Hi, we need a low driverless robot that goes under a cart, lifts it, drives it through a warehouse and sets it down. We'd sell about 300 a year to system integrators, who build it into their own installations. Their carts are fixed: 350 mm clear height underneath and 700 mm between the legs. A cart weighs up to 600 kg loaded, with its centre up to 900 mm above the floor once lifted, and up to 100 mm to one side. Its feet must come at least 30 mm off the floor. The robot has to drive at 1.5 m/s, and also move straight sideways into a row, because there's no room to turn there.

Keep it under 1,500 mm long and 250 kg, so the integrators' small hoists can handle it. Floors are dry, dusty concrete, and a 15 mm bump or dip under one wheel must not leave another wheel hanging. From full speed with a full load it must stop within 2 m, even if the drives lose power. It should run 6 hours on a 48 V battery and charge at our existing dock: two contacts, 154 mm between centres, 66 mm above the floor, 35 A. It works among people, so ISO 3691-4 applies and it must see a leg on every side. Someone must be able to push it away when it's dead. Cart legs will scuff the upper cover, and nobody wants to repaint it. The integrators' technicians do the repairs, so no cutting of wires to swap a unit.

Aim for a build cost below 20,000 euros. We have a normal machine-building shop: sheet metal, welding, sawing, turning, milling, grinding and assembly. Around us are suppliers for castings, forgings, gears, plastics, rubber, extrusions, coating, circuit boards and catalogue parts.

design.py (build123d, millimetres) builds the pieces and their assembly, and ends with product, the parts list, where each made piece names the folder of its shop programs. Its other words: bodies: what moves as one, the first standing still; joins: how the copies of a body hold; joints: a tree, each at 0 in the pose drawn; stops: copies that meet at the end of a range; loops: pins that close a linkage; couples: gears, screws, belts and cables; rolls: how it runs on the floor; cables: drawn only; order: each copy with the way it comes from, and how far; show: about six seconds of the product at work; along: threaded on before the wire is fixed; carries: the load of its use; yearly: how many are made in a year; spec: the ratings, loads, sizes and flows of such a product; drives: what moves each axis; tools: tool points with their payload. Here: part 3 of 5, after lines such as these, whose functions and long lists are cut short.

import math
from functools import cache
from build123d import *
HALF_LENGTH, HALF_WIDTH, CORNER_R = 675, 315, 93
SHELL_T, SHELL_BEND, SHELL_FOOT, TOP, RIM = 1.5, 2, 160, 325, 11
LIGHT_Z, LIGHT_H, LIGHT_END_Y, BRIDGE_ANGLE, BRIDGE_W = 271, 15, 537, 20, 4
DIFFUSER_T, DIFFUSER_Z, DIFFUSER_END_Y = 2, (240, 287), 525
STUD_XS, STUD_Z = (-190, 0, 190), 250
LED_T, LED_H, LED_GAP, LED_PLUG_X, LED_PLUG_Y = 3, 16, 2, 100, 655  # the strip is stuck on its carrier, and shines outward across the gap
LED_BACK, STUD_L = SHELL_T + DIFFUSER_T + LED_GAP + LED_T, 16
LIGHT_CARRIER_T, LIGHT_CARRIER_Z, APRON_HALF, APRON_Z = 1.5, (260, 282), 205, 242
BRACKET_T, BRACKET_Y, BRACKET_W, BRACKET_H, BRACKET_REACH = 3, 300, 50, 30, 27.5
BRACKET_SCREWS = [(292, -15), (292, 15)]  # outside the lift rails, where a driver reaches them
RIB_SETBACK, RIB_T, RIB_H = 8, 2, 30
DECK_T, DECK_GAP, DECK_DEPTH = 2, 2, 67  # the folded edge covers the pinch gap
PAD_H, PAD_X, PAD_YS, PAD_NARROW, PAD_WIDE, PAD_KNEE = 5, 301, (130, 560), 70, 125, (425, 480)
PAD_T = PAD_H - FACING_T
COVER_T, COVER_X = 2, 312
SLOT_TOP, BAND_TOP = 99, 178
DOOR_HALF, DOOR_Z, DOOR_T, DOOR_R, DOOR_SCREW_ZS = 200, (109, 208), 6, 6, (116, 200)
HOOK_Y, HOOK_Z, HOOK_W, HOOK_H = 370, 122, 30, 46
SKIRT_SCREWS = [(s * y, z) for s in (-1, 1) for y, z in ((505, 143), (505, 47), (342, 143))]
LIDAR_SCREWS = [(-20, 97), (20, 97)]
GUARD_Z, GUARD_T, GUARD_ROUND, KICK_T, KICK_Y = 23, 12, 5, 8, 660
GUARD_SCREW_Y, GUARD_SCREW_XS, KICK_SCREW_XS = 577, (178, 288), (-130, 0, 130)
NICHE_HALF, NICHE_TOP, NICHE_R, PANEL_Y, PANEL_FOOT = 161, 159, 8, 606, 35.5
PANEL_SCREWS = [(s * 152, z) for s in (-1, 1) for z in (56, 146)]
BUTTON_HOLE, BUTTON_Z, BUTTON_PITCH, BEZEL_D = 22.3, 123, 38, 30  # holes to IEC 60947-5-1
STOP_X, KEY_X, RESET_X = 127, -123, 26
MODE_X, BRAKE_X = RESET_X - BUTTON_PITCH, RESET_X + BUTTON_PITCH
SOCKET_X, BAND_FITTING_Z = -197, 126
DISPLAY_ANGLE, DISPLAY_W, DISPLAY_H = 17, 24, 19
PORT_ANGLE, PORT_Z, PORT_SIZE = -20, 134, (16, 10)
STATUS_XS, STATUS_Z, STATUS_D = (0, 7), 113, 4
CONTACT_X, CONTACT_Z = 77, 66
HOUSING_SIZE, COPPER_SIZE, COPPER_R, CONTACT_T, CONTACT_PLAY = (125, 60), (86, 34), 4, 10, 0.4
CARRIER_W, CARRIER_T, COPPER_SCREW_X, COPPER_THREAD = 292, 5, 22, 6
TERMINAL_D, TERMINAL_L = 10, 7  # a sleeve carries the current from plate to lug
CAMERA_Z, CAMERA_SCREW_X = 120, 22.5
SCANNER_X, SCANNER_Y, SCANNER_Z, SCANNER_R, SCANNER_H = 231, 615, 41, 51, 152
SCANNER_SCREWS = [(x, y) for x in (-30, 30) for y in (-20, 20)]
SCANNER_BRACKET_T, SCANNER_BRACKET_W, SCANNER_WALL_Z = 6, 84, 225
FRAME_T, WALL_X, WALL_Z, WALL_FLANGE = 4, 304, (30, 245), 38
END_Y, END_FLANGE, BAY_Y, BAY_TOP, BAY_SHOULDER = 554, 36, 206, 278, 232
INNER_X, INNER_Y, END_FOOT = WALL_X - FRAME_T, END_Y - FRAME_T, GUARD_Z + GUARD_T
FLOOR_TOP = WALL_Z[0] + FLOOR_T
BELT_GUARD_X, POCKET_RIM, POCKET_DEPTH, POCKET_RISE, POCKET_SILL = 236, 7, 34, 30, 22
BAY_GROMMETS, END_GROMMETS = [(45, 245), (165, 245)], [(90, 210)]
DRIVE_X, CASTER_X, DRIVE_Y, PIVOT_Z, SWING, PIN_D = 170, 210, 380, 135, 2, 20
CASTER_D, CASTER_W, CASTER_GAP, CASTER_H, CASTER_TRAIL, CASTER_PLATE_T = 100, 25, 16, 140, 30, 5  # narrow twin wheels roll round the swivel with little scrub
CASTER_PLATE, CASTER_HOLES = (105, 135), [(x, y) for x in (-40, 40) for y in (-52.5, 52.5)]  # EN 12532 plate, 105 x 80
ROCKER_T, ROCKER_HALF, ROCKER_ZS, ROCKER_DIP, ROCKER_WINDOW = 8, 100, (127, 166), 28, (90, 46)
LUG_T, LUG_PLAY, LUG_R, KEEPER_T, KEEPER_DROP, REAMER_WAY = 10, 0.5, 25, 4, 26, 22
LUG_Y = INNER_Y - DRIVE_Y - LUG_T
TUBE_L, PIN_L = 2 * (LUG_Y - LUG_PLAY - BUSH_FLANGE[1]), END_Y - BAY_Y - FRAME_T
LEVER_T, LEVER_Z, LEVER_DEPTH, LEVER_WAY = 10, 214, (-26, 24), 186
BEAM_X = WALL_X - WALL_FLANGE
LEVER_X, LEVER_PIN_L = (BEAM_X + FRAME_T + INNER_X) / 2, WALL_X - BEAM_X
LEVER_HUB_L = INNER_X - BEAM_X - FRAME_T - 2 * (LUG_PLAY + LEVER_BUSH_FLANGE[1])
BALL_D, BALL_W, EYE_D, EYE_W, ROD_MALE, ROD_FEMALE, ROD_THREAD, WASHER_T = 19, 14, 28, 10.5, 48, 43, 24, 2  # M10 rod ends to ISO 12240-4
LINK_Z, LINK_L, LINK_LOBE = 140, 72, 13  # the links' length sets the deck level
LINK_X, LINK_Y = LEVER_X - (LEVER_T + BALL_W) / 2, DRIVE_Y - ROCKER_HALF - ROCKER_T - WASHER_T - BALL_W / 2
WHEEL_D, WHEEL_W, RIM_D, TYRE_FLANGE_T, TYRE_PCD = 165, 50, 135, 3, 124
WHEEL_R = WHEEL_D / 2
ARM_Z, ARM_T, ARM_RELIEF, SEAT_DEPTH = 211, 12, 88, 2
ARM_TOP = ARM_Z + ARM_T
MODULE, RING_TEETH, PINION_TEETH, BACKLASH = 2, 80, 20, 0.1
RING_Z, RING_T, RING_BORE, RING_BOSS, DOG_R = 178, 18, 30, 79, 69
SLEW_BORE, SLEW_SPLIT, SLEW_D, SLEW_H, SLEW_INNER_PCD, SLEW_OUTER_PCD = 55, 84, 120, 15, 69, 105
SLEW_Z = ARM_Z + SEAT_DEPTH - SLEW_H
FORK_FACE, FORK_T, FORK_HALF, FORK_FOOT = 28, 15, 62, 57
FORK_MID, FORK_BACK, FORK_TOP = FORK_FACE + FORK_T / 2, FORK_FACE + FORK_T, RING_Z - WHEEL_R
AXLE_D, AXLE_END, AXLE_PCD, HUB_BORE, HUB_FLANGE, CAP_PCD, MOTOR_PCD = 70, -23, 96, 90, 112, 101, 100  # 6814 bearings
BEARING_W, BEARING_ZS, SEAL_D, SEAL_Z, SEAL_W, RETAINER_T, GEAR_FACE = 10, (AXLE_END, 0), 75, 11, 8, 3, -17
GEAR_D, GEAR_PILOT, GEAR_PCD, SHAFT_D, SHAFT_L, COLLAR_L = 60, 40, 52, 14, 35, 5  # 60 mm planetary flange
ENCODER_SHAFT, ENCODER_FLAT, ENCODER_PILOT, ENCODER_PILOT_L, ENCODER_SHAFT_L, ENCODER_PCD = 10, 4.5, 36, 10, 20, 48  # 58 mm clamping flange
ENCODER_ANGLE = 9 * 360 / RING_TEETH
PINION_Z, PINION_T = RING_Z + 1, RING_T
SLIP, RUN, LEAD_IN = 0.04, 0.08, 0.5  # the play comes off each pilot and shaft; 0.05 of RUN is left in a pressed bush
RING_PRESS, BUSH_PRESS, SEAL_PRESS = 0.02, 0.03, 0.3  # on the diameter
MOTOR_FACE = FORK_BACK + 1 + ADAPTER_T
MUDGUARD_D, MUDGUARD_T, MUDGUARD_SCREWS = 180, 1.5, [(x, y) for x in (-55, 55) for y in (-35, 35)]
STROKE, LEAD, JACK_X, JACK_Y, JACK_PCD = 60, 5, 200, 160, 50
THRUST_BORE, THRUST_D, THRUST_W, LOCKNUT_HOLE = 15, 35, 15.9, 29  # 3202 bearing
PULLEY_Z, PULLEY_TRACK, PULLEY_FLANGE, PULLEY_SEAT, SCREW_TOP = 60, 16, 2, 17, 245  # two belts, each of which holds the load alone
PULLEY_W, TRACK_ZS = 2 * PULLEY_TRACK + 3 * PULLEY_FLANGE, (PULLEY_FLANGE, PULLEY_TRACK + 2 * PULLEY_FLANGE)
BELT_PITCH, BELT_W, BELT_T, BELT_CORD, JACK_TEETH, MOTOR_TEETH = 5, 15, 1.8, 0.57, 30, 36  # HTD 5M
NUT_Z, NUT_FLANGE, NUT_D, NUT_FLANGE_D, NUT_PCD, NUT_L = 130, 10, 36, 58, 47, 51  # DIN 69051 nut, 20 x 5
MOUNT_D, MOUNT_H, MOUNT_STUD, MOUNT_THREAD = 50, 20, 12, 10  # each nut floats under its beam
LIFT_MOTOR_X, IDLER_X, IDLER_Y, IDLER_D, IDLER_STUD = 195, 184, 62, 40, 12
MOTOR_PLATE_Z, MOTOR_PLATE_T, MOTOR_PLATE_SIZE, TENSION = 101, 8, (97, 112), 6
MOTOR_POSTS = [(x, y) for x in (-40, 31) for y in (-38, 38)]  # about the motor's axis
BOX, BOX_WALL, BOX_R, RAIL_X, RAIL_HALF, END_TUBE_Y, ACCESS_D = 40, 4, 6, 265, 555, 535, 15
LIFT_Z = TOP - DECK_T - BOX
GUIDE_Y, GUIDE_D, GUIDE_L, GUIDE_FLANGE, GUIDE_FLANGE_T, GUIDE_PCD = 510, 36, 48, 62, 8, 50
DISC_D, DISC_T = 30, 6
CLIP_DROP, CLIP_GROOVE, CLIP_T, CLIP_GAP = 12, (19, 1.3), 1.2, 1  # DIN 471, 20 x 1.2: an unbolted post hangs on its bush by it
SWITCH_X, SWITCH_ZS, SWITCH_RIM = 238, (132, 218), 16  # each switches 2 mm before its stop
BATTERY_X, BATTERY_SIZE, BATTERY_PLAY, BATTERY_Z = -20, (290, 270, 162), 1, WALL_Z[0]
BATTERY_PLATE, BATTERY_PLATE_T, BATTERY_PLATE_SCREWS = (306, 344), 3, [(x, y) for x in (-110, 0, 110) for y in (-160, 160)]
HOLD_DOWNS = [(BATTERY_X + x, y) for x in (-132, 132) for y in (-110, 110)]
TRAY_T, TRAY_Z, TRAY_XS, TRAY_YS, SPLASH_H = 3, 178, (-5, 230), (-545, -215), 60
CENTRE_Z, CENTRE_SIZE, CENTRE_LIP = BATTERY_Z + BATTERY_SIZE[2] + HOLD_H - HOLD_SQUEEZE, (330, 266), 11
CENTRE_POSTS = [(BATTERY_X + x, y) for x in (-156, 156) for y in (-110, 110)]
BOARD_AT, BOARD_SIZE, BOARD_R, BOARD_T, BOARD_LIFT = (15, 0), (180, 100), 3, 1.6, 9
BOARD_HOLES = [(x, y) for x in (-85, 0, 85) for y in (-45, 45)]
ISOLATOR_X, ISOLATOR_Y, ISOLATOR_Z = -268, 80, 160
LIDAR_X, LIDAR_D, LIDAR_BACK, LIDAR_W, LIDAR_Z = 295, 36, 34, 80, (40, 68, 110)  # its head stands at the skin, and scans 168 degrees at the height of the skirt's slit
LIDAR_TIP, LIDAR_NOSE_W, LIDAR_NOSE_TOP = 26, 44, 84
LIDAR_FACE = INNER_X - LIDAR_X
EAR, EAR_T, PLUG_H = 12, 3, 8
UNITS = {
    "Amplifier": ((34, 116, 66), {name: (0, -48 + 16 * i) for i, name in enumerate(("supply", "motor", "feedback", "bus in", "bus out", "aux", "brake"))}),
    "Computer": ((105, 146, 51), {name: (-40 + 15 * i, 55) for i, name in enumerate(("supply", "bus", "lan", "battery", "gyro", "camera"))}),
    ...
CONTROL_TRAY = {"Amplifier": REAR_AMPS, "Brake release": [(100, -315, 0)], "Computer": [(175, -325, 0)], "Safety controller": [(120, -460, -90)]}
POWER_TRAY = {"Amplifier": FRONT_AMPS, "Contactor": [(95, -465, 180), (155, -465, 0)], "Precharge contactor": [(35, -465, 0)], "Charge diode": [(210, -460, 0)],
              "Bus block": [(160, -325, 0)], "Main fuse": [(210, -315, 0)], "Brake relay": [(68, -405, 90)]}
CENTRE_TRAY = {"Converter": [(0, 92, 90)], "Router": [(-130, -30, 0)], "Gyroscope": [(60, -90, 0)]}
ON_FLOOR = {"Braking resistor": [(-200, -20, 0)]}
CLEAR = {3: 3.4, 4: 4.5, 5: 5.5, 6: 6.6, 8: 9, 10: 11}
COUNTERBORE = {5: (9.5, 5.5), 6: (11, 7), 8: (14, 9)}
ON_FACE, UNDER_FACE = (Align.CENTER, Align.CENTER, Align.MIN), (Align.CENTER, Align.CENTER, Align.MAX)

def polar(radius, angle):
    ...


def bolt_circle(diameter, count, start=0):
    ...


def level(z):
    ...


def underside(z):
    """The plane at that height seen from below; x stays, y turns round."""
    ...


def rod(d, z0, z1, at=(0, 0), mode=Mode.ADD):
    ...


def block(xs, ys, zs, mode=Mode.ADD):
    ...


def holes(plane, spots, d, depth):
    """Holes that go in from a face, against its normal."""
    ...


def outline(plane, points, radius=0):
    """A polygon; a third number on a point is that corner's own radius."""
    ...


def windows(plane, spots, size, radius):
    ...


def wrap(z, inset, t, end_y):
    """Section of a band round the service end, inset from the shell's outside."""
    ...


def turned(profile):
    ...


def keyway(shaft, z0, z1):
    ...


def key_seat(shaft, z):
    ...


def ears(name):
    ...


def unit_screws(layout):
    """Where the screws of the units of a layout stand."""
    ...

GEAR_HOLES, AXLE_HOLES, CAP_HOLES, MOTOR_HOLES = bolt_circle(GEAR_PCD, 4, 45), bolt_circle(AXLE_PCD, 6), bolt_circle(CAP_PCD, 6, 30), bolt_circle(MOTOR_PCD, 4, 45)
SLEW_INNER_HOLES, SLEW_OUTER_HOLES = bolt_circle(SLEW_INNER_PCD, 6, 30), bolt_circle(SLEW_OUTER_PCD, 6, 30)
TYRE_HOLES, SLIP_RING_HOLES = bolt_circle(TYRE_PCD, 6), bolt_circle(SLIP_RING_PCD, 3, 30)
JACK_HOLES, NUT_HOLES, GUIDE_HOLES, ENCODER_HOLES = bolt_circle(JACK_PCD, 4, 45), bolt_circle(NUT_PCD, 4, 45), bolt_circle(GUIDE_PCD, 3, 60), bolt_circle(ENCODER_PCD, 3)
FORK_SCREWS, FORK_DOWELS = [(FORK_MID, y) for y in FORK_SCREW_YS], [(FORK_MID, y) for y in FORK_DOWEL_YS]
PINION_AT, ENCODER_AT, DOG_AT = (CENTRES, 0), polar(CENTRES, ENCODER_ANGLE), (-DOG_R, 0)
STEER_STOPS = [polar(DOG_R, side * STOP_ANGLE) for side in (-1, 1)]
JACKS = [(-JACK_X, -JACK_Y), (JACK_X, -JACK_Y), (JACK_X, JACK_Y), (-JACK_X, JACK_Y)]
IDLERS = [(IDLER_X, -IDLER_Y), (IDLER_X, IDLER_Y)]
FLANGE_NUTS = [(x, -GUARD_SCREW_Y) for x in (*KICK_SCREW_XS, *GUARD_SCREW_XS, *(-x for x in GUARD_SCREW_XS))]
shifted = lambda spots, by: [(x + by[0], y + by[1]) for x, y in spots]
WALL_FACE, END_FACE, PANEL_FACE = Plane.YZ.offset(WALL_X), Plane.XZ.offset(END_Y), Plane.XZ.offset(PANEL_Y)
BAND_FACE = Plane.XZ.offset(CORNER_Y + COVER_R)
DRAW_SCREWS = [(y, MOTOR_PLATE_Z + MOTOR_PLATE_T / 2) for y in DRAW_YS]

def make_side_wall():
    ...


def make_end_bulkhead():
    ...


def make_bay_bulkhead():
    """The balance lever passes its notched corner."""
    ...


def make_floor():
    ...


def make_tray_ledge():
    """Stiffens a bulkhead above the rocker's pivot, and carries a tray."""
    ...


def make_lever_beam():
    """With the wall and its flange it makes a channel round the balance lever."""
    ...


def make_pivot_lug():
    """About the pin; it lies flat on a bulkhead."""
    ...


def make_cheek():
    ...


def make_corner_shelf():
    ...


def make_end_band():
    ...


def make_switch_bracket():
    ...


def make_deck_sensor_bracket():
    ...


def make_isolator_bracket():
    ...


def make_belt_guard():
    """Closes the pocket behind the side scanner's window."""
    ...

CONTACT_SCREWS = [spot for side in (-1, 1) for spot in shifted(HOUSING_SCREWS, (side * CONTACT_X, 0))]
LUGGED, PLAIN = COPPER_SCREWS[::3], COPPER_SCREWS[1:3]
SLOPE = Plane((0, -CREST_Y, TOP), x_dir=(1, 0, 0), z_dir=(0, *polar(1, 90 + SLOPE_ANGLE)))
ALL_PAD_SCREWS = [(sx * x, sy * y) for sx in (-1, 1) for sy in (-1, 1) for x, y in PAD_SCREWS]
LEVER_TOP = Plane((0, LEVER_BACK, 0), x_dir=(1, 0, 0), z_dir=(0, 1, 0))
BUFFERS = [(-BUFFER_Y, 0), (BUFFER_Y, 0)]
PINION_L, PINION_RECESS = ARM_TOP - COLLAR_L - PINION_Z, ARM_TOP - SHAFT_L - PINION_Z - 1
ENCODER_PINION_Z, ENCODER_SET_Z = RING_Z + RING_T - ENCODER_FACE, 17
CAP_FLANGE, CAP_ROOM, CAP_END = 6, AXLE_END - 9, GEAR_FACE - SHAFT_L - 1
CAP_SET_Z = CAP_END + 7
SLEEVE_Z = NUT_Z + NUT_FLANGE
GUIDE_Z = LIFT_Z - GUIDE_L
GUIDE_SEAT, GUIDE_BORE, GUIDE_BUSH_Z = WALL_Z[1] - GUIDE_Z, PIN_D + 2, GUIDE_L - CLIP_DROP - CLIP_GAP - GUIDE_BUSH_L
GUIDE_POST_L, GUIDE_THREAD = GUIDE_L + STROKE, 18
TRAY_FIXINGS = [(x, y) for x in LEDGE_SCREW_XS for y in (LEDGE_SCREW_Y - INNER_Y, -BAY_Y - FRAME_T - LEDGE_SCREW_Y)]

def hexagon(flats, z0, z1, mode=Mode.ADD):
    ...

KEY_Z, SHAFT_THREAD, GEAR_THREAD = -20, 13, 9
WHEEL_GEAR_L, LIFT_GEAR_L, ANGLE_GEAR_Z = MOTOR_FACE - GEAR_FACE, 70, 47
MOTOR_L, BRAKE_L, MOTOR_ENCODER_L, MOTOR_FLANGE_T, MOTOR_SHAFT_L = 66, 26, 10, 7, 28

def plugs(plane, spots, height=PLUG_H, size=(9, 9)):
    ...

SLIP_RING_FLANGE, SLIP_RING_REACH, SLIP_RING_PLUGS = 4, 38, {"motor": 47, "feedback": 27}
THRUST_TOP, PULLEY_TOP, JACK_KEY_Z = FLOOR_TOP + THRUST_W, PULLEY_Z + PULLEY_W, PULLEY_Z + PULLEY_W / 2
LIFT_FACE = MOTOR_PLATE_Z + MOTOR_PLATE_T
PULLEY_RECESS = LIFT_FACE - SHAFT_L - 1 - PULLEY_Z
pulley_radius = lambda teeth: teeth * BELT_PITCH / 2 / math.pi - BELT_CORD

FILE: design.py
@cache
def make_ball_screw():
    foot = WALL_Z[0] - 1
    with BuildPart() as screw:
        revolve(turned([(0, foot), (THRUST_BORE / 2, foot, 0.5), (THRUST_BORE / 2, THRUST_TOP), (PULLEY_SEAT / 2, THRUST_TOP), (PULLEY_SEAT / 2, PULLEY_TOP), (10, PULLEY_TOP), (10, SCREW_TOP, 1), (0, SCREW_TOP)]), Axis.Z)
        key_seat(PULLEY_SEAT, JACK_KEY_Z)
    return screw.part


@cache
def make_ball_nut():
    with BuildPart() as nut:
        revolve(turned([(10.05, 0), (NUT_FLANGE_D / 2, 0, 0.5), (NUT_FLANGE_D / 2, NUT_FLANGE), ((NUT_D - SLIP) / 2, NUT_FLANGE), ((NUT_D - SLIP) / 2, NUT_L, 1), (10.05, NUT_L)]), Axis.Z)
        holes(level(NUT_FLANGE), NUT_HOLES, CLEAR[6], NUT_FLANGE)
    return nut.part


@cache
def make_nut_mount():
    with BuildPart() as mount:
        rod(MOUNT_D, 0, MOUNT_H)
        rod(8, -MOUNT_STUD, 0)
        holes(level(MOUNT_H), [(0, 0)], 8, MOUNT_THREAD)
    return mount.part


@cache
def make_lock_nut():
    with BuildPart() as nut:
        revolve(turned([(THRUST_BORE / 2, -5), (12.5, -5), (12.5, -1), (10.5, 0), (THRUST_BORE / 2, 0)]), Axis.Z)
        with PolarLocations(12.5, 4):
            Box(4, 4, 12, mode=Mode.SUBTRACT)
    return nut.part


@cache
def make_pulley(teeth, bore, hub_from, hub_to):
    """Two tracks. A hub that begins above z = 0 leaves a recess for a washer."""
    r = pulley_radius(teeth)
    with BuildPart() as pulley:
        with BuildSketch(level(PULLEY_FLANGE)):
            Circle(r)
            with PolarLocations(r - 0.5, teeth):
                Circle(1.6, mode=Mode.SUBTRACT)
        extrude(amount=PULLEY_W - 2 * PULLEY_FLANGE)
        for z in (0, *(track + PULLEY_TRACK for track in TRACK_ZS)):
            rod(2 * r + 7, z, z + PULLEY_FLANGE)
        revolve(turned([(0, hub_from), (12, hub_from, 1.5), (12, hub_to), (0, hub_to)]), Axis.Z)
        holes(level(hub_to), [(0, 0)], bore, hub_to - hub_from)
        keyway(bore, hub_from, hub_to)
        if hub_from > 0:
            rod(20, 0, hub_from, mode=Mode.SUBTRACT)
    return pulley.part


@cache
def make_idler_stud():
    z = PULLEY_Z - FLOOR_TOP
    with BuildPart() as stud:
        hexagon(22, 0, z - 0.2)
        rod(10, -IDLER_STUD, 0)
        rod(12, 0, z + PULLEY_W + 0.2)
        rod(18, z + PULLEY_W + 0.2, z + PULLEY_W + 2)
    return stud.part


def belt_face(grow):
    """The loop round the pulleys' tips and behind the idlers, grown outward."""
    jack, idler = pulley_radius(JACK_TEETH) + grow, grow - IDLER_D / 2 - BELT_T
    wheels = [(JACKS[0], jack), (JACKS[1], jack), (IDLERS[0], idler), ((LIFT_MOTOR_X, 0), pulley_radius(MOTOR_TEETH) + grow), (IDLERS[1], idler), (JACKS[2], jack), (JACKS[3], jack)]
    pairs = list(zip(wheels, [*wheels[1:], wheels[0]]))
    normals = [math.degrees(math.atan2(b[1] - a[1], b[0] - a[0]) - math.acos((ra - rb) / math.dist(a, b))) for (a, ra), (b, rb) in pairs]
    on = lambda centre, r, angle: shifted([polar(r, angle)], centre)[0]
    with BuildSketch() as loop:
        with BuildLine():
            for (a, b), before, after in zip(pairs, [normals[-1], *normals], normals):
                ThreePointArc(on(*a, before), on(*a, before + ((after - before + 180) % 360 - 180) / 2), on(*a, after))
                Line(on(*a, after), on(*b, after))
        make_face()
    return loop.sketch


@cache
def make_belt():
    with BuildPart() as belt:
        extrude(belt_face(BELT_T), BELT_W / 2, both=True)
        extrude(belt_face(0), BELT_W / 2, both=True, mode=Mode.SUBTRACT)
    return belt.part


# ================================================================ bought parts: controls, sensors and supply
BARREL_D, BARREL_L, SWITCH_L = 22, 14, 24


def barrel():
    rod(BARREL_D, -BARREL_L, 0)
    rod(18, -SWITCH_L, 0)


@cache
def make_bezel(d=BEZEL_D):
    with BuildPart() as bezel:
        barrel()
        revolve(turned([(0, 0), (d / 2, 0), (d / 2, 7, 1.5), (d / 2 - 4, 7), (d / 2 - 4, 3), (0, 3)]), Axis.Z)
    return bezel.part


@cache
def make_button_cap():
    with BuildPart() as cap:
        revolve(turned([(0, 3), (10.8, 3), (10.8, 8, 0.8), (0, 8)]), Axis.Z)
    return cap.part


@cache
def make_knob():
    with BuildPart() as knob:
        rod(21.6, 3, 9)
        extrude(windows(level(9), [(0, -1.5)], (6, 24), 2.5), 11)
    return knob.part


@cache
def make_switch_key():
    with BuildPart() as key:
        rod(12, 3, 8)
        extrude(outline(Plane.YZ, [(-4, 8), (4, 8), (4, 14, 1), (11, 18, 4), (11, 36, 7), (-11, 36, 7), (-11, 18, 4), (-4, 14, 1)]), 1.25, both=True)
        holes(Plane.YZ.offset(2), [(0, 30)], 5, 4)
    return key.part


@cache
def make_stop_collar():
    with BuildPart() as collar:
        barrel()
        revolve(turned([(0, 0), (20, 0), (20, 5), (14, 13), (7.1, 13), (7.1, 2), (0, 2)]), Axis.Z)
    return collar.part


STOP_STROKE = 4


@cache
def make_stop_head():
    with BuildPart() as head:
        z = 13 + STOP_STROKE
        revolve(outline(Plane.XZ, [(0, 2 + STOP_STROKE), (7, 2 + STOP_STROKE), (7, z), (15.5, z, 1), (15.5, z + 15, 5), (0, z + 16)]), Axis.Z)
    return head.part


@cache
def make_service_socket():
    with BuildPart() as socket:
        barrel()
        extrude(windows(Plane.XY, [(0, 0)], (33, 31), 3), 1.5)
        extrude(windows(level(1.5), [(0, -2)], (27, 22), 2), 1.5)  # flap
        with Locations((0, 12, 1.5)):
            Cylinder(1.4, 29, rotation=(0, 90, 0))
    return socket.part


@cache
def make_port_cap():
    with BuildPart() as cap:
        extrude(windows(PORT_PLANE, [(0, 0)], [v + SEAL_PRESS for v in PORT_SIZE], 3), 6)
        extrude(windows(PORT_PLANE.offset(6), [(0, 0)], (PORT_SIZE[0] - 6, 2), 0.9), -1, mode=Mode.SUBTRACT)
    return cap.part


@cache
def make_speaker():
    with BuildPart() as speaker:
        barrel()
        revolve(turned([(0, 0), (20, 0), (20, 14, 3), (0, 14)]), Axis.Z)
        holes(level(14), [(0, 0), *bolt_circle(18, 6)], 4, 4)
    return speaker.part


@cache
def make_camera():
    with BuildPart() as camera:
        extrude(windows(Plane.XY, [(0, 0)], (90, 25), 12), 25)
        rod(10, -SWITCH_L, 0)
        holes(level(25), [(-30, 0), (-8, 0), (20, 0), (33, 0)], 9, 1)
        holes(underside(0), [(-CAMERA_SCREW_X, 0), (CAMERA_SCREW_X, 0)], 3, 6)
    return camera.part


@cache
def make_dock_sensor():
    with BuildPart() as sensor:
        revolve(turned([(0, -SWITCH_L), (6, -SWITCH_L, 0.5), (6, CARRIER_T), (9.5, CARRIER_T), (9.5, CARRIER_T + CONTACT_T, 1.5), (5, CARRIER_T + CONTACT_T), (5, CONTACT_T), (0, CONTACT_T)]), Axis.Z)
    return sensor.part


@cache
def make_load_sensor():
    with BuildPart() as sensor:
        barrel()
        revolve(turned([(0, 0), (40, 0), (40, 1, 0.5), (0, 1)]), Axis.Z)
    return sensor.part


LUG_L, LUG_THICK, LUG_CRANK = 24, 2, 7


@cache
def make_cable_lug():
    """Its barrel points along y."""
    with BuildPart() as lug:
        rod(11, 0, LUG_THICK)
        block((-4.5, 4.5), (0, 12), (0, LUG_THICK))
        block((-3, 3), (9, 13), (0, LUG_CRANK))
        with Locations((0, LUG_L - 7, LUG_CRANK)):
            Cylinder(4.2, 14, rotation=(90, 0, 0))
        holes(level(LUG_THICK), [(0, 0)], 5.3, LUG_THICK)
    return lug.part


SCANNER_NECK, SCANNER_PLUGS = SLOT_TOP + 4 - SCANNER_Z, {"safety": (-2, -43), "lan": (13, -43)}


def on_scanner(angle, z):
    """The floor of a recess in the scanner's round face."""
    return Plane((0, 0, z - SCANNER_Z), x_dir=(*polar(1, angle), 0), z_dir=(*polar(1, angle - 90), 0)).offset(SCANNER_R - 4)


DISPLAY_PLANE, STATUS_PLANE, PORT_PLANE = on_scanner(DISPLAY_ANGLE, BAND_FITTING_Z), on_scanner(DISPLAY_ANGLE, STATUS_Z), on_scanner(PORT_ANGLE, PORT_Z)
STATUS_LAMPS = [(x, 0) for x in STATUS_XS]


@cache
def make_scanner():
    """Upside down, about its axis."""
    with BuildPart() as scanner:
        r = SCANNER_R
        extrude(outline(level(SCANNER_NECK), [(-r, r + 1, 6), (-r, -r, r - 1), (r, -r, r - 1), (r, r + 1, 6)]), SCANNER_H - SCANNER_NECK)
        revolve(outline(Plane.XZ, [(0, 0), (48, 0, 2), (48, 18, 30), (36, SCANNER_NECK), (0, SCANNER_NECK)]), Axis.Z)  # optics hood
        plugs(level(SCANNER_H), list(SCANNER_PLUGS.values()), 7)
        holes(level(SCANNER_H), SCANNER_SCREWS, 5, 10)
        extrude(windows(DISPLAY_PLANE, [(0, 0)], (DISPLAY_W, DISPLAY_H), 1), 10, mode=Mode.SUBTRACT)
        extrude(windows(PORT_PLANE, [(0, 0)], PORT_SIZE, 3), 10, mode=Mode.SUBTRACT)
        holes(STATUS_PLANE.offset(10), STATUS_LAMPS, STATUS_D, 10)
    return scanner.part


@cache
def make_scanner_display():
    with BuildPart() as display:
        extrude(windows(DISPLAY_PLANE, [(0, 0)], (DISPLAY_W, DISPLAY_H), 1), 5)
    return display.part


LIDAR_FRONT, LIDAR_LAMP, LIDAR_PLUGS = Plane.YZ.offset(LIDAR_D / 2), (-8, 73), {"safety": (-28, -15), "lan": (-28, 15)}


@cache
def make_lidar():
    with BuildPart() as lidar:
        extrude(windows(level(LIDAR_Z[1]), [((LIDAR_FACE - LIDAR_BACK) / 2, 0)], (LIDAR_FACE + LIDAR_BACK, LIDAR_W), 3), LIDAR_Z[2] - LIDAR_Z[1])
        extrude(windows(level(LIDAR_Z[1]), [(0, 0)], (LIDAR_D, LIDAR_NOSE_W), 4), LIDAR_NOSE_TOP - LIDAR_Z[1])
        revolve(turned([(0, LIDAR_Z[0]), (LIDAR_TIP / 2, LIDAR_Z[0], 1), (LIDAR_D / 2 - 1, LIDAR_Z[1]), (0, LIDAR_Z[1])]), Axis.Z)  # optics hood
        plugs(level(LIDAR_Z[2]), list(LIDAR_PLUGS.values()), 7)
        holes(Plane.YZ.offset(LIDAR_FACE), LIDAR_SCREWS, 4, 8)
        extrude(windows(LIDAR_FRONT, [LIDAR_LAMP], (14, 6), 2), -3, mode=Mode.SUBTRACT)
    return lidar.part


@cache
def make_lidar_lamp():
    with BuildPart() as lamp:
        extrude(windows(LIDAR_FRONT, [LIDAR_LAMP], (14, 6), 2), -3)
    return lamp.part


@cache
def make_light_strip():
    """The LEDs are on its outer face; the adhesive back and the plug are on the inner one."""
    with BuildPart() as strip:
        extrude(wrap(LIGHT_Z, LED_BACK - LED_T, LED_T, DIFFUSER_END_Y + 5), LED_H / 2, both=True)
        plugs(Plane.XZ.offset(LED_PLUG_Y), [(LED_PLUG_X, LIGHT_Z)], HALF_LENGTH - LED_BACK - LED_PLUG_Y)
    return strip.part


ANTENNA_AT, ANTENNA_REACH = (90, 160), 14


@cache
def make_antenna():
    with BuildPart() as antenna:
        extrude(windows(Plane.XY, [(0, 0)], (100, 30), 4), -3)
        plugs(Plane.XY, [(0, 0)], -ANTENNA_REACH, (7, 7))
    return antenna.part


ISOLATOR_STUDS, ISOLATOR_H = [(-15, -23), (15, -23)], 35


@cache
def make_isolator():
    """Its shaft points along z, its studs along y."""
    with BuildPart() as isolator:
        extrude(windows(Plane.XY, [(0, 0)], (56, 52), 6), -42)
        rod(BARREL_D, 0, 12)
        rod(12, 12, 16)
        extrude(windows(level(16), [(0, 0)], (7, 20), 3), 12)
        plugs(Plane.XZ.offset(-26), ISOLATOR_STUDS, 26 - ISOLATOR_H, (12, 12))
    return isolator.part


BATTERY_PLUGS, BATTERY_PLUG_Z = {"plus": -30, "minus": -55, "data": -80}, 130


@cache
def make_battery():
    """Its plugs are sunk in the end that faces the hatch."""
    well = Plane.YZ.offset(14 - BATTERY_SIZE[0] / 2)
    with BuildPart() as battery:
        Box(*BATTERY_SIZE, align=ON_FACE)
        chamfer(battery.edges(), 2)
        extrude(windows(well, [(BATTERY_PLUGS["minus"], BATTERY_PLUG_Z)], (100, 44), 6), -14, mode=Mode.SUBTRACT)
        plugs(well, [(y, BATTERY_PLUG_Z) for y in BATTERY_PLUGS.values()], -14, (16, 16))
        extrude(windows(level(BATTERY_SIZE[2]), [(-100, 0), (100, 0)], (26, 100), 10), -20, mode=Mode.SUBTRACT)  # grips
    return battery.part


@cache
def make_unit(name):
    (w, length, h), sockets = UNITS[name]
    with BuildPart() as unit:
        extrude(windows(Plane.XY, [(0, 0)], (min(w, 40), length + 2 * EAR), 3), EAR_T)
        extrude(windows(Plane.XY, [(0, 0)], (w, length), w / 2 - 1 if name in ("Contactor", "Precharge contactor") else 3), h)
        if name in ("Amplifier", "Converter", "Charge diode", "Braking resistor"):  # cooling ribs
            for z in range(6, h - 5, 8):
                block((w / 2 - 6, w / 2), (-length / 2, length / 2), (z, z + 4), Mode.SUBTRACT)
        if name == "Computer":
            for x in range(-44, 45, 11):
                block((x - 3, x + 3), (-length / 2, 40), (h - 12, h), Mode.SUBTRACT)
        plugs(level(h), list(sockets.values()), size=(11, 11))
        holes(level(EAR_T), ears(name), CLEAR[4], EAR_T)
    return unit.part


# ================================================================ where the copies stand
ENDS = [Location(), Rot(0, 0, 180)]
SERVICE, FRONT = ENDS[:1], ENDS[1:]
OVER = Rot(180, 0, 0)


def on(bases, *places):
    return [base * place for base in bases for place in places]


def at(spots, z=0, turn=Location()):
    return [Pos(*spot, z) * turn for spot in spots]


def units(base, layout, name):
    return [base * Pos(x, y) * Rot(0, 0, turn) for x, y, turn in layout.get(name, [])]


MODULES, CASTERS = on(ENDS, Pos(-DRIVE_X, -DRIVE_Y)), [Pos(CASTER_X, -DRIVE_Y), Pos(-CASTER_X, DRIVE_Y)]

AXLES = on(MODULES, Pos(0, 0, WHEEL_R) * Plane.YZ.location)
PIVOTS = on(ENDS, Pos(0, -DRIVE_Y, PIVOT_Z) * Plane.XZ.location)  # z points to the robot's end
LEVER = [Pos(LEVER_X, 0, LEVER_Z) * Plane.YZ.location]
KEEPERS = [*on(PIVOTS, Pos(0, 0, END_Y - DRIVE_Y)), *on(LEVER, Pos(0, 0, BEAM_X - LEVER_X) * Rot(0, 180, 0))]
LINKS = at([(LINK_X, -LINK_Y), (LINK_X, LINK_Y)], LINK_Z)
LOWER_EYES, UPPER_EYES = [link * end * Plane.XZ.location * Rot(0, 180, 0) for link, end in zip(LINKS, ENDS)], on(LINKS, Pos(0, 0, LINK_L) * Plane.YZ.location * OVER)
HALF_TOOTH = 180 / PINION_TEETH
PINIONS, ENCODERS = on(MODULES, Pos(*PINION_AT) * Rot(0, 0, HALF_TOOTH)), on(MODULES, Pos(*ENCODER_AT) * Rot(0, 0, ENCODER_ANGLE + HALF_TOOTH))
WHEEL_GEARS, STEER_GEARS, LIFT_GEAR = on(AXLES, Pos(0, 0, GEAR_FACE)), on(MODULES, Pos(*PINION_AT, ARM_TOP)), [Pos(LIFT_MOTOR_X, 0, LIFT_FACE)]
GUIDES = on(ENDS, Pos(RAIL_X, -GUIDE_Y), Pos(RAIL_X, GUIDE_Y))
PANELS, BANDS, WALLS = on(ENDS, PANEL_FACE.location), on(ENDS, BAND_FACE.location), on(ENDS, WALL_FACE.location)
CARRIER = [PANELS[0] * Pos(0, CONTACT_Z)]
SCANNERS = on(ENDS, Pos(SCANNER_X, -SCANNER_Y, SCANNER_Z))
STUDS = on(ENDS, *[Plane.XZ.offset(HALF_LENGTH - SHELL_T).location * place for place in at([(x, STUD_Z) for x in STUD_XS], 0, OVER)])
ISOLATOR = [Pos(ISOLATOR_X, ISOLATOR_Y, ISOLATOR_Z) * Rot(0, 0, 180) * Plane.YZ.location]
TRAYS = [(Pos(0, 0, TRAY_Z + TRAY_T), CONTROL_TRAY), (ENDS[1] * Pos(0, 0, TRAY_Z + TRAY_T), POWER_TRAY), (Pos(0, 0, CENTRE_Z + TRAY_T), CENTRE_TRAY), (Pos(0, 0, FLOOR_TOP), ON_FLOOR)]
TRAY_NAMES = ("Control tray", "Power tray", "Centre tray")
BOARD, BATTERY = Pos(*BOARD_AT, CENTRE_Z + TRAY_T + BOARD_LIFT), [Pos(BATTERY_X, 0, BATTERY_Z)]
control = lambda x, end=0: [PANELS[end] * Pos(x, BUTTON_Z)]
SWITCHES = on([Pos(0, -JACK_Y) * Plane.YZ.location * Rot(0, 180, 0)], *[Pos(0, z) for z in SWITCH_ZS])
DECK_SENSORS = on(ENDS, Pos(0, -JACK_Y, SWITCH_ZS[0]) * Plane.YZ.location)  # on two opposite jacks
SENSOR_FACE = JACK_X + NUT_FLANGE_D / 2 + 1

PLACES = {
    # frame
    "Side wall": ENDS, "End bulkhead": ENDS, "Bay bulkhead": ENDS, "Floor": SERVICE, "Lever beam": SERVICE, "End band": ENDS,
    "Tray ledge": on(ENDS, Pos(0, -INNER_Y, TRAY_Z)) + on(ENDS, Pos(0, -BAY_Y - FRAME_T, TRAY_Z) * Rot(0, 0, 180)),
    "Pivot lug": on(PIVOTS, Pos(0, 0, LUG_Y)) + on(PIVOTS, Pos(0, 0, -LUG_Y - LUG_T)),
    "Cheek": on(ENDS, *[Pos(side * (NICHE_HALF + FRAME_T / 2), 0) for side in (-1, 1)]),
    "Corner shelf": on(ENDS, *at([(0, 0)], SLOT_TOP + COVER_T / 2), *at([(0, 0)], SLOT_TOP + COVER_T / 2, Rot(0, 180, 0))),
    "Switch bracket": [Pos(-SWITCH_X - FRAME_T, 0)], "Deck sensor bracket": on(ENDS, Pos(SWITCH_X, 0)), "Isolator bracket": [Pos(ISOLATOR_X, ISOLATOR_Y)],
    "Belt guard": ENDS, "Hook pocket": on(WALLS, *at([(-HOOK_Y, HOOK_Z), (HOOK_Y, HOOK_Z)], -FRAME_T - POCKET_DEPTH)),
    "Skirt standoff": on(WALLS, *at(SKIRT_SCREWS, -FRAME_T)),
    "Flange nut": on(ENDS, *at(FLANGE_NUTS, END_FOOT + FRAME_T)),
    "Grommet": on(ENDS, *[Plane.XZ.offset(BAY_Y + FRAME_T).location * p for p in at(BAY_GROMMETS)], *[END_FACE.location * p for p in at(END_GROMMETS)]),
    # lower covers
    "Corner guard": on(ENDS, *at([(0, 0)], GUARD_Z + GUARD_T / 2), *at([(0, 0)], GUARD_Z + GUARD_T / 2, Rot(0, 180, 0))),
    "Guard screw": on(ENDS, *at([(side * x, -GUARD_SCREW_Y) for side in (-1, 1) for x in GUARD_SCREW_XS], GUARD_Z, OVER)),
    "Kick plate": ENDS, "Kick plate screw": on(ENDS, *at([(x, -GUARD_SCREW_Y) for x in KICK_SCREW_XS], END_FOOT - KICK_T, OVER)),
    "Skirt": ENDS, "Skirt screw": on(WALLS, *at(SKIRT_SCREWS, COVER_X - WALL_X)),
    "Side cover": ENDS, "Antenna": on(WALLS, Pos(*ANTENNA_AT)),
    "Cover screw": on(WALLS, *at([(0, z) for z in DOOR_SCREW_ZS], DOOR_T)),
    # panels
    "Service panel": SERVICE, "Front panel": FRONT,
    "Panel spacer": on(ENDS, *[END_FACE.location * p for p in at(PANEL_SCREWS)]), "Panel screw": on(PANELS, *at(PANEL_SCREWS)),
    "Contact carrier": CARRIER, "Contact housing": on(CARRIER, *at([(-CONTACT_X, 0), (CONTACT_X, 0)], CARRIER_T)),
    "Charging plate": on(CARRIER, *at([(-CONTACT_X, 0), (CONTACT_X, 0)], CARRIER_T)), "Housing screw": on(CARRIER, *at(CONTACT_SCREWS, CARRIER_T + CONTACT_T)),
    "Contact screw": on(CARRIER, *at(PLAIN, 0, OVER)), "Terminal screw": on(CARRIER, *at(LUGGED, CARRIER_T - TERMINAL_L - LUG_THICK, OVER)),
    "Terminal sleeve": on(CARRIER, *at(LUGGED, CARRIER_T - TERMINAL_L)), "Cable lug": on(CARRIER, *at(LUGGED, CARRIER_T - TERMINAL_L, Rot(0, 180, 0))),
    "Service panel nut": on(CARRIER, *at(CONTACT_SCREWS, -COVER_T, OVER)),
    "Dock sensor": CARRIER, "Dock lens": on(CARRIER, Pos(0, 0, CONTACT_T)), "Dock sensor nut": on(CARRIER, Pos(0, 0, -COVER_T) * OVER),
    "Key switch": control(KEY_X), "Switch key": control(KEY_X), "Mode selector": control(MODE_X), "Mode knob": control(MODE_X),
    "Reset button": control(RESET_X), "Reset cap": control(RESET_X), "Brake selector": control(BRAKE_X), "Brake knob": on(control(BRAKE_X), Rot(0, 0, 90)),
    "Stop button": control(STOP_X) + control(STOP_X, 1), "Stop head": control(STOP_X) + control(STOP_X, 1), "Speaker": control(KEY_X, 1),
    "Service nut": on([control(x)[0] for x in (KEY_X, MODE_X, RESET_X, BRAKE_X, STOP_X)], Pos(0, 0, -COVER_T) * OVER),
    "Front nut": on(control(KEY_X, 1) + control(STOP_X, 1), Pos(0, 0, -COVER_T) * OVER),
    "Camera": [PANELS[1] * Pos(0, CAMERA_Z)], "Camera screw": on(PANELS[1:], *at([(-CAMERA_SCREW_X, CAMERA_Z), (CAMERA_SCREW_X, CAMERA_Z)], -COVER_T, OVER)),
    "Service socket": on(BANDS, Pos(SOCKET_X, BAND_FITTING_Z)), "Socket nut": on(BANDS, Pos(SOCKET_X, BAND_FITTING_Z, -COVER_T) * OVER),
    # scanners
    "Scanner": SCANNERS, "Scanner display": SCANNERS, "Scanner lamp": on(on(SCANNERS, STATUS_PLANE.location), *at(STATUS_LAMPS)), "Port cap": SCANNERS,
    "Scanner bracket": on(SCANNERS, Pos(0, 0, SCANNER_H)),
    "Scanner screw": on(SCANNERS, *at(SCANNER_SCREWS, SCANNER_H + SCANNER_BRACKET_T)),
    "Levelling screw": on(ENDS, *[END_FACE.location * Pos(SCANNER_X + x, SCANNER_WALL_Z, SCANNER_BRACKET_T) for x, y in SCANNER_SCREWS[::2]]),
    "Side scanner": on(ENDS, Pos(LIDAR_X, 0)), "Side scanner lamp": on(ENDS, Pos(LIDAR_X, 0)), "Side scanner screw": on(WALLS, *at(LIDAR_SCREWS)),
    # shell and deck
    "Shell end": ENDS, "Shell side": ENDS, "Shell slope": on(ENDS, SLOPE.location), "Shell bracket": on(ENDS, Pos(0, -BRACKET_Y), Pos(0, BRACKET_Y)),
    "Shell screw": on(ENDS, *at([(x, y + side * BRACKET_Y) for side in (-1, 1) for x, y in BRACKET_SCREWS], WALL_Z[1] + BRACKET_T)),
    "Slope rib": on(ENDS, SLOPE.location * Pos(0, -RIB_SETBACK, -SHELL_T)), "Shell ledge": on(ENDS, Pos(0, SHELL_T - HALF_LENGTH, BAND_TOP)),
    "Tail diffuser": SERVICE, "Head diffuser": FRONT, "Light strip": ENDS, "Light carrier": ENDS, "Weld stud": STUDS,
    "Light spacer": on(STUDS, Pos(0, 0, DIFFUSER_T)), "Diffuser nut": on(STUDS, Pos(0, 0, LED_BACK + LIGHT_CARRIER_T - SHELL_T)),
    "Deck": [Pos(0, 0, TOP) * OVER], "Right pad": on(ENDS, Pos(0, 0, TOP)), "Left pad": on(ENDS, Pos(0, 0, TOP)), "Pad screw": at(ALL_PAD_SCREWS, TOP + PAD_T),
    "Pad facing": on(ENDS, Pos(0, 0, TOP + PAD_T)) + on(ENDS, Pos(0, 0, TOP + PAD_H) * Rot(0, 180, 0)),
    "Load sensor": [Pos(0, 0, TOP)], "Load sensor nut": [Pos(0, 0, TOP - DECK_T) * OVER],
    # casters
    "Caster plate": CASTERS, "Caster fork": CASTERS,
    "Caster wheel": on(CASTERS, *[Pos(side * (CASTER_GAP + CASTER_W) / 2, -CASTER_TRAIL, CASTER_D / 2) * Plane.YZ.location for side in (-1, 1)]),
    "Caster bolt": on(CASTERS, *at(CASTER_HOLES, CASTER_H + ROCKER_T)), "Caster nut": on(CASTERS, *at(CASTER_HOLES, CASTER_H - CASTER_PLATE_T, OVER)),
    # rockers and balance lever
    "Swing arm": on(MODULES, Pos(0, 0, ARM_Z)), "Rocker cheek": on(PIVOTS, Pos(0, 0, ROCKER_HALF), Pos(0, 0, -ROCKER_HALF - ROCKER_T)), "Caster bridge": on(CASTERS, Pos(0, 0, CASTER_H)),
    "Pivot tube": on(PIVOTS, Pos(0, 0, -TUBE_L / 2)), "Pivot bush": on(PIVOTS, Pos(0, 0, -TUBE_L / 2) * OVER, Pos(0, 0, TUBE_L / 2)), "Pivot pin": on(KEEPERS[:2], Pos(0, 0, -PIN_L)),
    "Keeper plate": KEEPERS, "Keeper screw": on(KEEPERS, *at([(0, 0), (0, -KEEPER_DROP)], KEEPER_T)),
    "Balance lever": LEVER, "Lever hub": on(LEVER, Pos(0, 0, -LEVER_HUB_L / 2)), "Lever bush": on(LEVER, Pos(0, 0, -LEVER_HUB_L / 2) * OVER, Pos(0, 0, LEVER_HUB_L / 2)),
    "Lever pin": on(KEEPERS[2:], Pos(0, 0, -LEVER_PIN_L)), "Bump buffer": on(on(LEVER, LEVER_TOP.location), *at(BUFFERS, 0, OVER)),
    "Lower rod end": LOWER_EYES, "Lower ball": LOWER_EYES, "Upper rod end": UPPER_EYES, "Upper ball": UPPER_EYES, "Link nut": on(LINKS, Pos(0, 0, LINK_L - ROD_FEMALE) * OVER),
    "Link washer": on(LOWER_EYES, Pos(0, 0, -BALL_W / 2) * OVER), "Lower link bolt": on(LOWER_EYES, Pos(0, 0, BALL_W / 2)), "Upper link bolt": on(UPPER_EYES, Pos(0, 0, BALL_W / 2)),
    # steering
    "Ring gear": on(MODULES, Pos(0, 0, RING_Z)), "Steering dog": on(MODULES, Pos(*DOG_AT, RING_Z + RING_T)), "Steering stop": on(MODULES, *at(STEER_STOPS, ARM_Z)),
    "Slewing inner ring": on(MODULES, Pos(0, 0, SLEW_Z)), "Slewing outer ring": on(MODULES, Pos(0, 0, SLEW_Z)),
    "Inner ring screw": on(MODULES, *at(SLEW_INNER_HOLES, SLEW_Z + SLEW_H - COUNTERBORE[5][1])), "Outer ring screw": on(MODULES, *at(SLEW_OUTER_HOLES, ARM_TOP)),
    "Steering gear": STEER_GEARS, "Steering motor": on(STEER_GEARS, Pos(0, -GEAR_D / 2, ANGLE_GEAR_Z) * Plane.XZ.location),
    "Steering gear output": on(PINIONS, Pos(0, 0, ARM_TOP)), "Steering gear screw": on(STEER_GEARS, *at(GEAR_HOLES, -ARM_T, OVER)),
    "Pinion key": on(PINIONS, Pos(SHAFT_D / 2, 0, ARM_TOP + KEY_Z)), "Steering pinion": on(PINIONS, Pos(0, 0, PINION_Z)),
    "Pinion washer": on(PINIONS, Pos(0, 0, PINION_Z + PINION_RECESS) * OVER), "Pinion screw": on(PINIONS, Pos(0, 0, PINION_Z + PINION_RECESS - 2) * OVER),
    "Steering encoder": on(MODULES, Pos(*ENCODER_AT, ARM_TOP)), "Encoder shaft": on(ENCODERS, Pos(0, 0, ARM_TOP)),
    "Encoder screw": on(MODULES, *at(shifted(ENCODER_HOLES, ENCODER_AT), ARM_Z, OVER)), "Encoder pinion": on(ENCODERS, Pos(0, 0, ENCODER_PINION_Z)),
    "Encoder set screw": on(ENCODERS, Pos(ENCODER_FLAT + 8, 0, ENCODER_PINION_Z + ENCODER_SET_Z) * Plane.YZ.location),
    "Slip ring": on(MODULES, Pos(0, 0, ARM_TOP)), "Slip ring rotor": on(MODULES, Pos(0, 0, ARM_TOP)), "Slip ring screw": on(MODULES, *at(SLIP_RING_HOLES, ARM_TOP + SLIP_RING_FLANGE)),
    "Rotor plug": on(MODULES, Pos(0, 0, RING_Z)), "Slip ring coupling": on(MODULES, Pos(0, 0, SLEW_Z + 4)), "Mudguard": on(MODULES, Pos(0, 0, RING_Z)), "Mudguard screw": on(MODULES, *at(MUDGUARD_SCREWS, RING_Z - MUDGUARD_T, OVER)),
    # driven wheels
    "Fork plate": on(AXLES, Pos(0, 0, FORK_FACE)), "Fork screw": on(MODULES, *at(FORK_SCREWS, RING_Z + RING_T - COUNTERBORE[8][1])),
    "Fork dowel": on(MODULES, *at(FORK_DOWELS, RING_Z - 8)),
    "Stub axle": AXLES, "Axle screw": on(AXLES, *at(AXLE_HOLES, FORK_BACK - COUNTERBORE[6][1])),
    "Wheel gear": WHEEL_GEARS, "Wheel gear input": WHEEL_GEARS, "Wheel gear output": WHEEL_GEARS, "Wheel key": on(WHEEL_GEARS, Pos(SHAFT_D / 2, 0, KEY_Z)),
    "Bearing retainer": on(AXLES, Pos(0, 0, AXLE_END - RETAINER_T)), "Retainer screw": on(AXLES, *at(GEAR_HOLES, AXLE_END - RETAINER_T, OVER)),
    "Wheel bearing inner ring": on(AXLES, *[Pos(0, 0, z) for z in BEARING_ZS]), "Wheel bearing outer ring": on(AXLES, *[Pos(0, 0, z) for z in BEARING_ZS]),
    "Bearing spacer": on(AXLES, Pos(0, 0, AXLE_END + BEARING_W)), "Cap set screw": on(AXLES, Pos(0, -SHAFT_D / 2 - 8, CAP_SET_Z) * Plane.XZ.location),
    "Lip seal": on(AXLES, Pos(0, 0, SEAL_Z)), "Wheel hub": AXLES, "Tyre": AXLES, "Drive cap": AXLES, "Cap screw": on(AXLES, *at(CAP_HOLES, AXLE_END - CAP_FLANGE, OVER)),
    "Tyre screw": on(AXLES, *at(TYRE_HOLES, -WHEEL_W / 2 - TYRE_FLANGE_T, OVER)),
    "Wheel motor": on(AXLES, Pos(0, 0, MOTOR_FACE)), "Wheel rotor": on(AXLES, Pos(0, 0, MOTOR_FACE)), "Wheel brake": on(AXLES, Pos(0, 0, MOTOR_FACE + MOTOR_L)),
    "Wheel encoder": on(AXLES, Pos(0, 0, MOTOR_FACE + MOTOR_L + BRAKE_L)), "Wheel motor screw": on(AXLES, *at(MOTOR_HOLES, MOTOR_FACE + MOTOR_FLANGE_T)),
    # lift
    "Ball screw": at(JACKS), "Ball nut": at(JACKS, NUT_Z), "Nut sleeve": at(JACKS, SLEEVE_Z), "Ball nut screw": on(at(JACKS), *at(NUT_HOLES, NUT_Z, OVER)),
    "Screw key": on(at(JACKS), Pos(PULLEY_SEAT / 2, 0, JACK_KEY_Z)), "Screw pulley": at(JACKS, PULLEY_Z), "Screw housing": at(JACKS, FLOOR_TOP),
    "Thrust inner ring": at(JACKS, FLOOR_TOP), "Thrust outer ring": at(JACKS, FLOOR_TOP), "Lock nut": at(JACKS, FLOOR_TOP),
    "Jack screw": on(at(JACKS), *at(JACK_HOLES, WALL_Z[0], OVER)), "Nut mount": at(JACKS, LIFT_Z - MOUNT_H), "Mount bolt": at(JACKS, LIFT_Z + BOX_WALL),
    "Idler stud": at(IDLERS, FLOOR_TOP), "Idler nut": at(IDLERS, WALL_Z[0], OVER), "Idler roller": at(IDLERS, PULLEY_Z),
    "Lift belt": [Pos(0, 0, PULLEY_Z + track + PULLEY_TRACK / 2) for track in TRACK_ZS], "Draw screw": on(WALLS[:1], *at(DRAW_SCREWS)),
    "Motor post": at(shifted(MOTOR_POSTS, (LIFT_MOTOR_X, 0)), FLOOR_TOP), "Motor plate": on(LIFT_GEAR, Pos(0, 0, -MOTOR_PLATE_T)), "Tension screw": on(LIFT_GEAR, *at(MOTOR_POSTS)),
    "Lift gear": LIFT_GEAR, "Lift motor": on(LIFT_GEAR, Pos(0, 0, LIFT_GEAR_L) * Rot(0, 0, -90)), "Lift gear output": LIFT_GEAR, "Lift gear screw": on(LIFT_GEAR, *at(GEAR_HOLES, -MOTOR_PLATE_T, OVER)),
    "Pulley key": on(LIFT_GEAR, Pos(SHAFT_D / 2, 0, KEY_Z)), "Motor pulley": [Pos(LIFT_MOTOR_X, 0, PULLEY_Z)],
    "Pulley washer": [Pos(LIFT_MOTOR_X, 0, PULLEY_Z + PULLEY_RECESS) * OVER], "Pulley screw": [Pos(LIFT_MOTOR_X, 0, PULLEY_Z + PULLEY_RECESS - 2) * OVER],
    "Limit switch": on(SWITCHES, Pos(0, 0, SENSOR_FACE)), "Limit switch nut": on(SWITCHES, Pos(0, 0, SWITCH_X + FRAME_T)),
    "Deck sensor": on(DECK_SENSORS, Pos(0, 0, SENSOR_FACE)), "Deck sensor nut": on(DECK_SENSORS, Pos(0, 0, SWITCH_X + FRAME_T)),
    "Guide housing": on(GUIDES, Pos(0, 0, GUIDE_Z)), "Guide bush": on(GUIDES, Pos(0, 0, GUIDE_Z + GUIDE_BUSH_Z)),
    "Guide screw": on(GUIDES, *at(GUIDE_HOLES, WALL_Z[1] + GUIDE_FLANGE_T)), "Guide post": on(GUIDES, Pos(0, 0, LIFT_Z - GUIDE_POST_L)), "Post circlip": on(GUIDES, Pos(0, 0, LIFT_Z - CLIP_DROP)),
    "Stop disc": on(GUIDES, Pos(0, 0, LIFT_Z - GUIDE_POST_L) * OVER), "Stop disc screw": on(GUIDES, Pos(0, 0, LIFT_Z - GUIDE_POST_L - DISC_T) * OVER),
    "Lift rail": on(ENDS, Pos(RAIL_X, 0, LIFT_Z + BOX / 2) * Rot(0, 0, 90)), "Lift beam": on(ENDS, Pos(0, -JACK_Y, LIFT_Z + BOX / 2)),
    "Lift end tube": on(ENDS, Pos(0, -END_TUBE_Y, LIFT_Z + BOX / 2)), "Lift frame bolt": on(GUIDES, Pos(0, 0, LIFT_Z + BOX_WALL)),
    # electrics
    "Control tray": [Pos(0, 0, TRAY_Z)], "Power tray": on(FRONT, Pos(0, 0, TRAY_Z)), "Tray screw": on(ENDS, *at(TRAY_FIXINGS, TRAY_Z + TRAY_T)),
    "Battery": BATTERY, "Battery plate": BATTERY, "Battery buffer": at(HOLD_DOWNS, CENTRE_Z), "Buffer nut": at(HOLD_DOWNS, CENTRE_Z + TRAY_T),
    "Battery plate screw": on(BATTERY, *at(BATTERY_PLATE_SCREWS, -BATTERY_PLATE_T, OVER)),
    "Centre post": at(CENTRE_POSTS, FLOOR_TOP), "Centre tray": [Pos(0, 0, CENTRE_Z)], "Centre tray screw": at(CENTRE_POSTS, CENTRE_Z + TRAY_T),
    "Distribution board": [BOARD], "Board standoff": at(shifted(BOARD_HOLES, BOARD_AT), CENTRE_Z), "Board screw": on([BOARD], *at(BOARD_HOLES, BOARD_T)),
    "Isolator": ISOLATOR, "Isolator nut": on(ISOLATOR, Pos(0, 0, FRAME_T)),
    **{name: [place for base, layout in TRAYS for place in units(base, layout, name)] for name in UNITS},
    **{name: on([base], *at(unit_screws(layout), EAR_T)) for name, (base, layout) in zip(("Control unit screw", "Power unit screw", "Centre unit screw", "Resistor screw"), TRAYS)},
    **{f"{name} nut": on([base], *at(unit_screws(layout), -TRAY_T, OVER)) for name, (base, layout) in zip(TRAY_NAMES, TRAYS)},
}
# Screws of the running gear and the lift, and the lock nuts, go in with medium threadlocker
SCREWS = {
    "Guard screw": "ISO10642 M6x20", "Kick plate screw": "ISO10642 M6x16", "Skirt screw": "ISO7380 M5x10", "Cover screw": "ISO7380 M4x10", "Panel screw": "ISO7380 M4x10",
    "Housing screw": "ISO7380 M4x20", "Contact screw": "ISO4762 M5x10", "Terminal screw": "ISO4762 M5x14", "Camera screw": "ISO4762 M3x6", "Scanner screw": "ISO4762 M5x12",
    "Levelling screw": "ISO4762 M4x10", "Side scanner screw": "ISO4762 M4x10", "Shell screw": "ISO7380 M4x8", "Pad screw": "ISO10642 M4x10", "Caster bolt": "ISO4017 M10x30",
    "Keeper screw": "ISO4762 M6x16", "Steering dog": "ISO4762 M8x16", "Inner ring screw": "ISO4762 M5x20", "Outer ring screw": "ISO4762 M5x20",
    "Steering gear screw": "ISO4762 M5x20", "Pinion screw": "ISO4762 M5x12", "Encoder screw": "ISO4762 M3x16", "Encoder set screw": "ISO4026 M4x8", "Fork screw": "ISO4762 M8x25",
    "Axle screw": "ISO4762 M6x16", "Retainer screw": "ISO4762 M5x16", "Cap screw": "ISO4762 M5x16", "Wheel motor screw": "ISO4762 M5x14", "Ball nut screw": "ISO4762 M6x20",
    "Jack screw": "ISO7380 M6x16", "Tension screw": "ISO4762 M6x20", "Lift gear screw": "ISO10642 M5x16", "Pulley screw": "ISO4762 M5x12", "Cap set screw": "ISO4026 M5x8", "Guide screw": "ISO4762 M4x12",
    "Stop disc screw": "ISO7380 M8x20", "Lift frame bolt": "ISO4762 M8x16", "Tray screw": "ISO7380 M5x10", "Centre tray screw": "ISO4762 M6x12", "Board screw": "ISO7380 M3x8",
    "Control unit screw": "ISO4762 M4x8", "Power unit screw": "ISO4762 M4x8", "Centre unit screw": "ISO4762 M4x8", "Resistor screw": "ISO4762 M4x8",
    "Lower link bolt": "ISO4762 M10x25", "Upper link bolt": "ISO4762 M10x25", "Slip ring screw": "ISO4762 M4x12", "Mudguard screw": "ISO7380 M4x8", "Tyre screw": "ISO4762 M5x12",
    "Mount bolt": "ISO4762 M8x12", "Draw screw": "ISO4762 M4x80", "Battery plate screw": "ISO7380 M6x10",
}
STEER_MOTOR_L, LIFT_MOTOR_L, LIMIT_SWITCH_L, DECK_SENSOR_L = 90, 120, 30, 45
PANEL_SPACER_L, MOTOR_POST_L, CENTRE_POST_L = PANEL_Y - COVER_T - END_Y, MOTOR_PLATE_Z - FLOOR_TOP, CENTRE_Z - FLOOR_TOP


if __name__ == "__main__":
    assembly = Compound(children=[
        *[place * make_side_wall() for place in PLACES["Side wall"]],  # Side wall
        *[place * make_end_bulkhead() for place in PLACES["End bulkhead"]],  # End bulkhead
        *[place * make_bay_bulkhead() for place in PLACES["Bay bulkhead"]],  # Bay bulkhead
        PLACES["Floor"][0] * make_floor(),  # Floor-1
        PLACES["Lever beam"][0] * make_lever_beam(),  # Lever beam-1
        *[place * make_end_band() for place in PLACES["End band"]],  # End band
        *[place * make_tray_ledge() for place in PLACES["Tray ledge"]],  # Tray ledge
        *[place * make_pivot_lug() for place in PLACES["Pivot lug"]],  # Pivot lug
        *[place * make_cheek() for place in PLACES["Cheek"]],  # Cheek
        *[place * make_corner_shelf() for place in PLACES["Corner shelf"]],  # Corner shelf
        PLACES["Switch bracket"][0] * make_switch_bracket(),  # Switch bracket-1
        *[place * make_deck_sensor_bracket() for place in PLACES["Deck sensor bracket"]],  # Deck sensor bracket
        PLACES["Isolator bracket"][0] * make_isolator_bracket(),  # Isolator bracket-1
        *[place * make_belt_guard() for place in PLACES["Belt guard"]],  # Belt guard
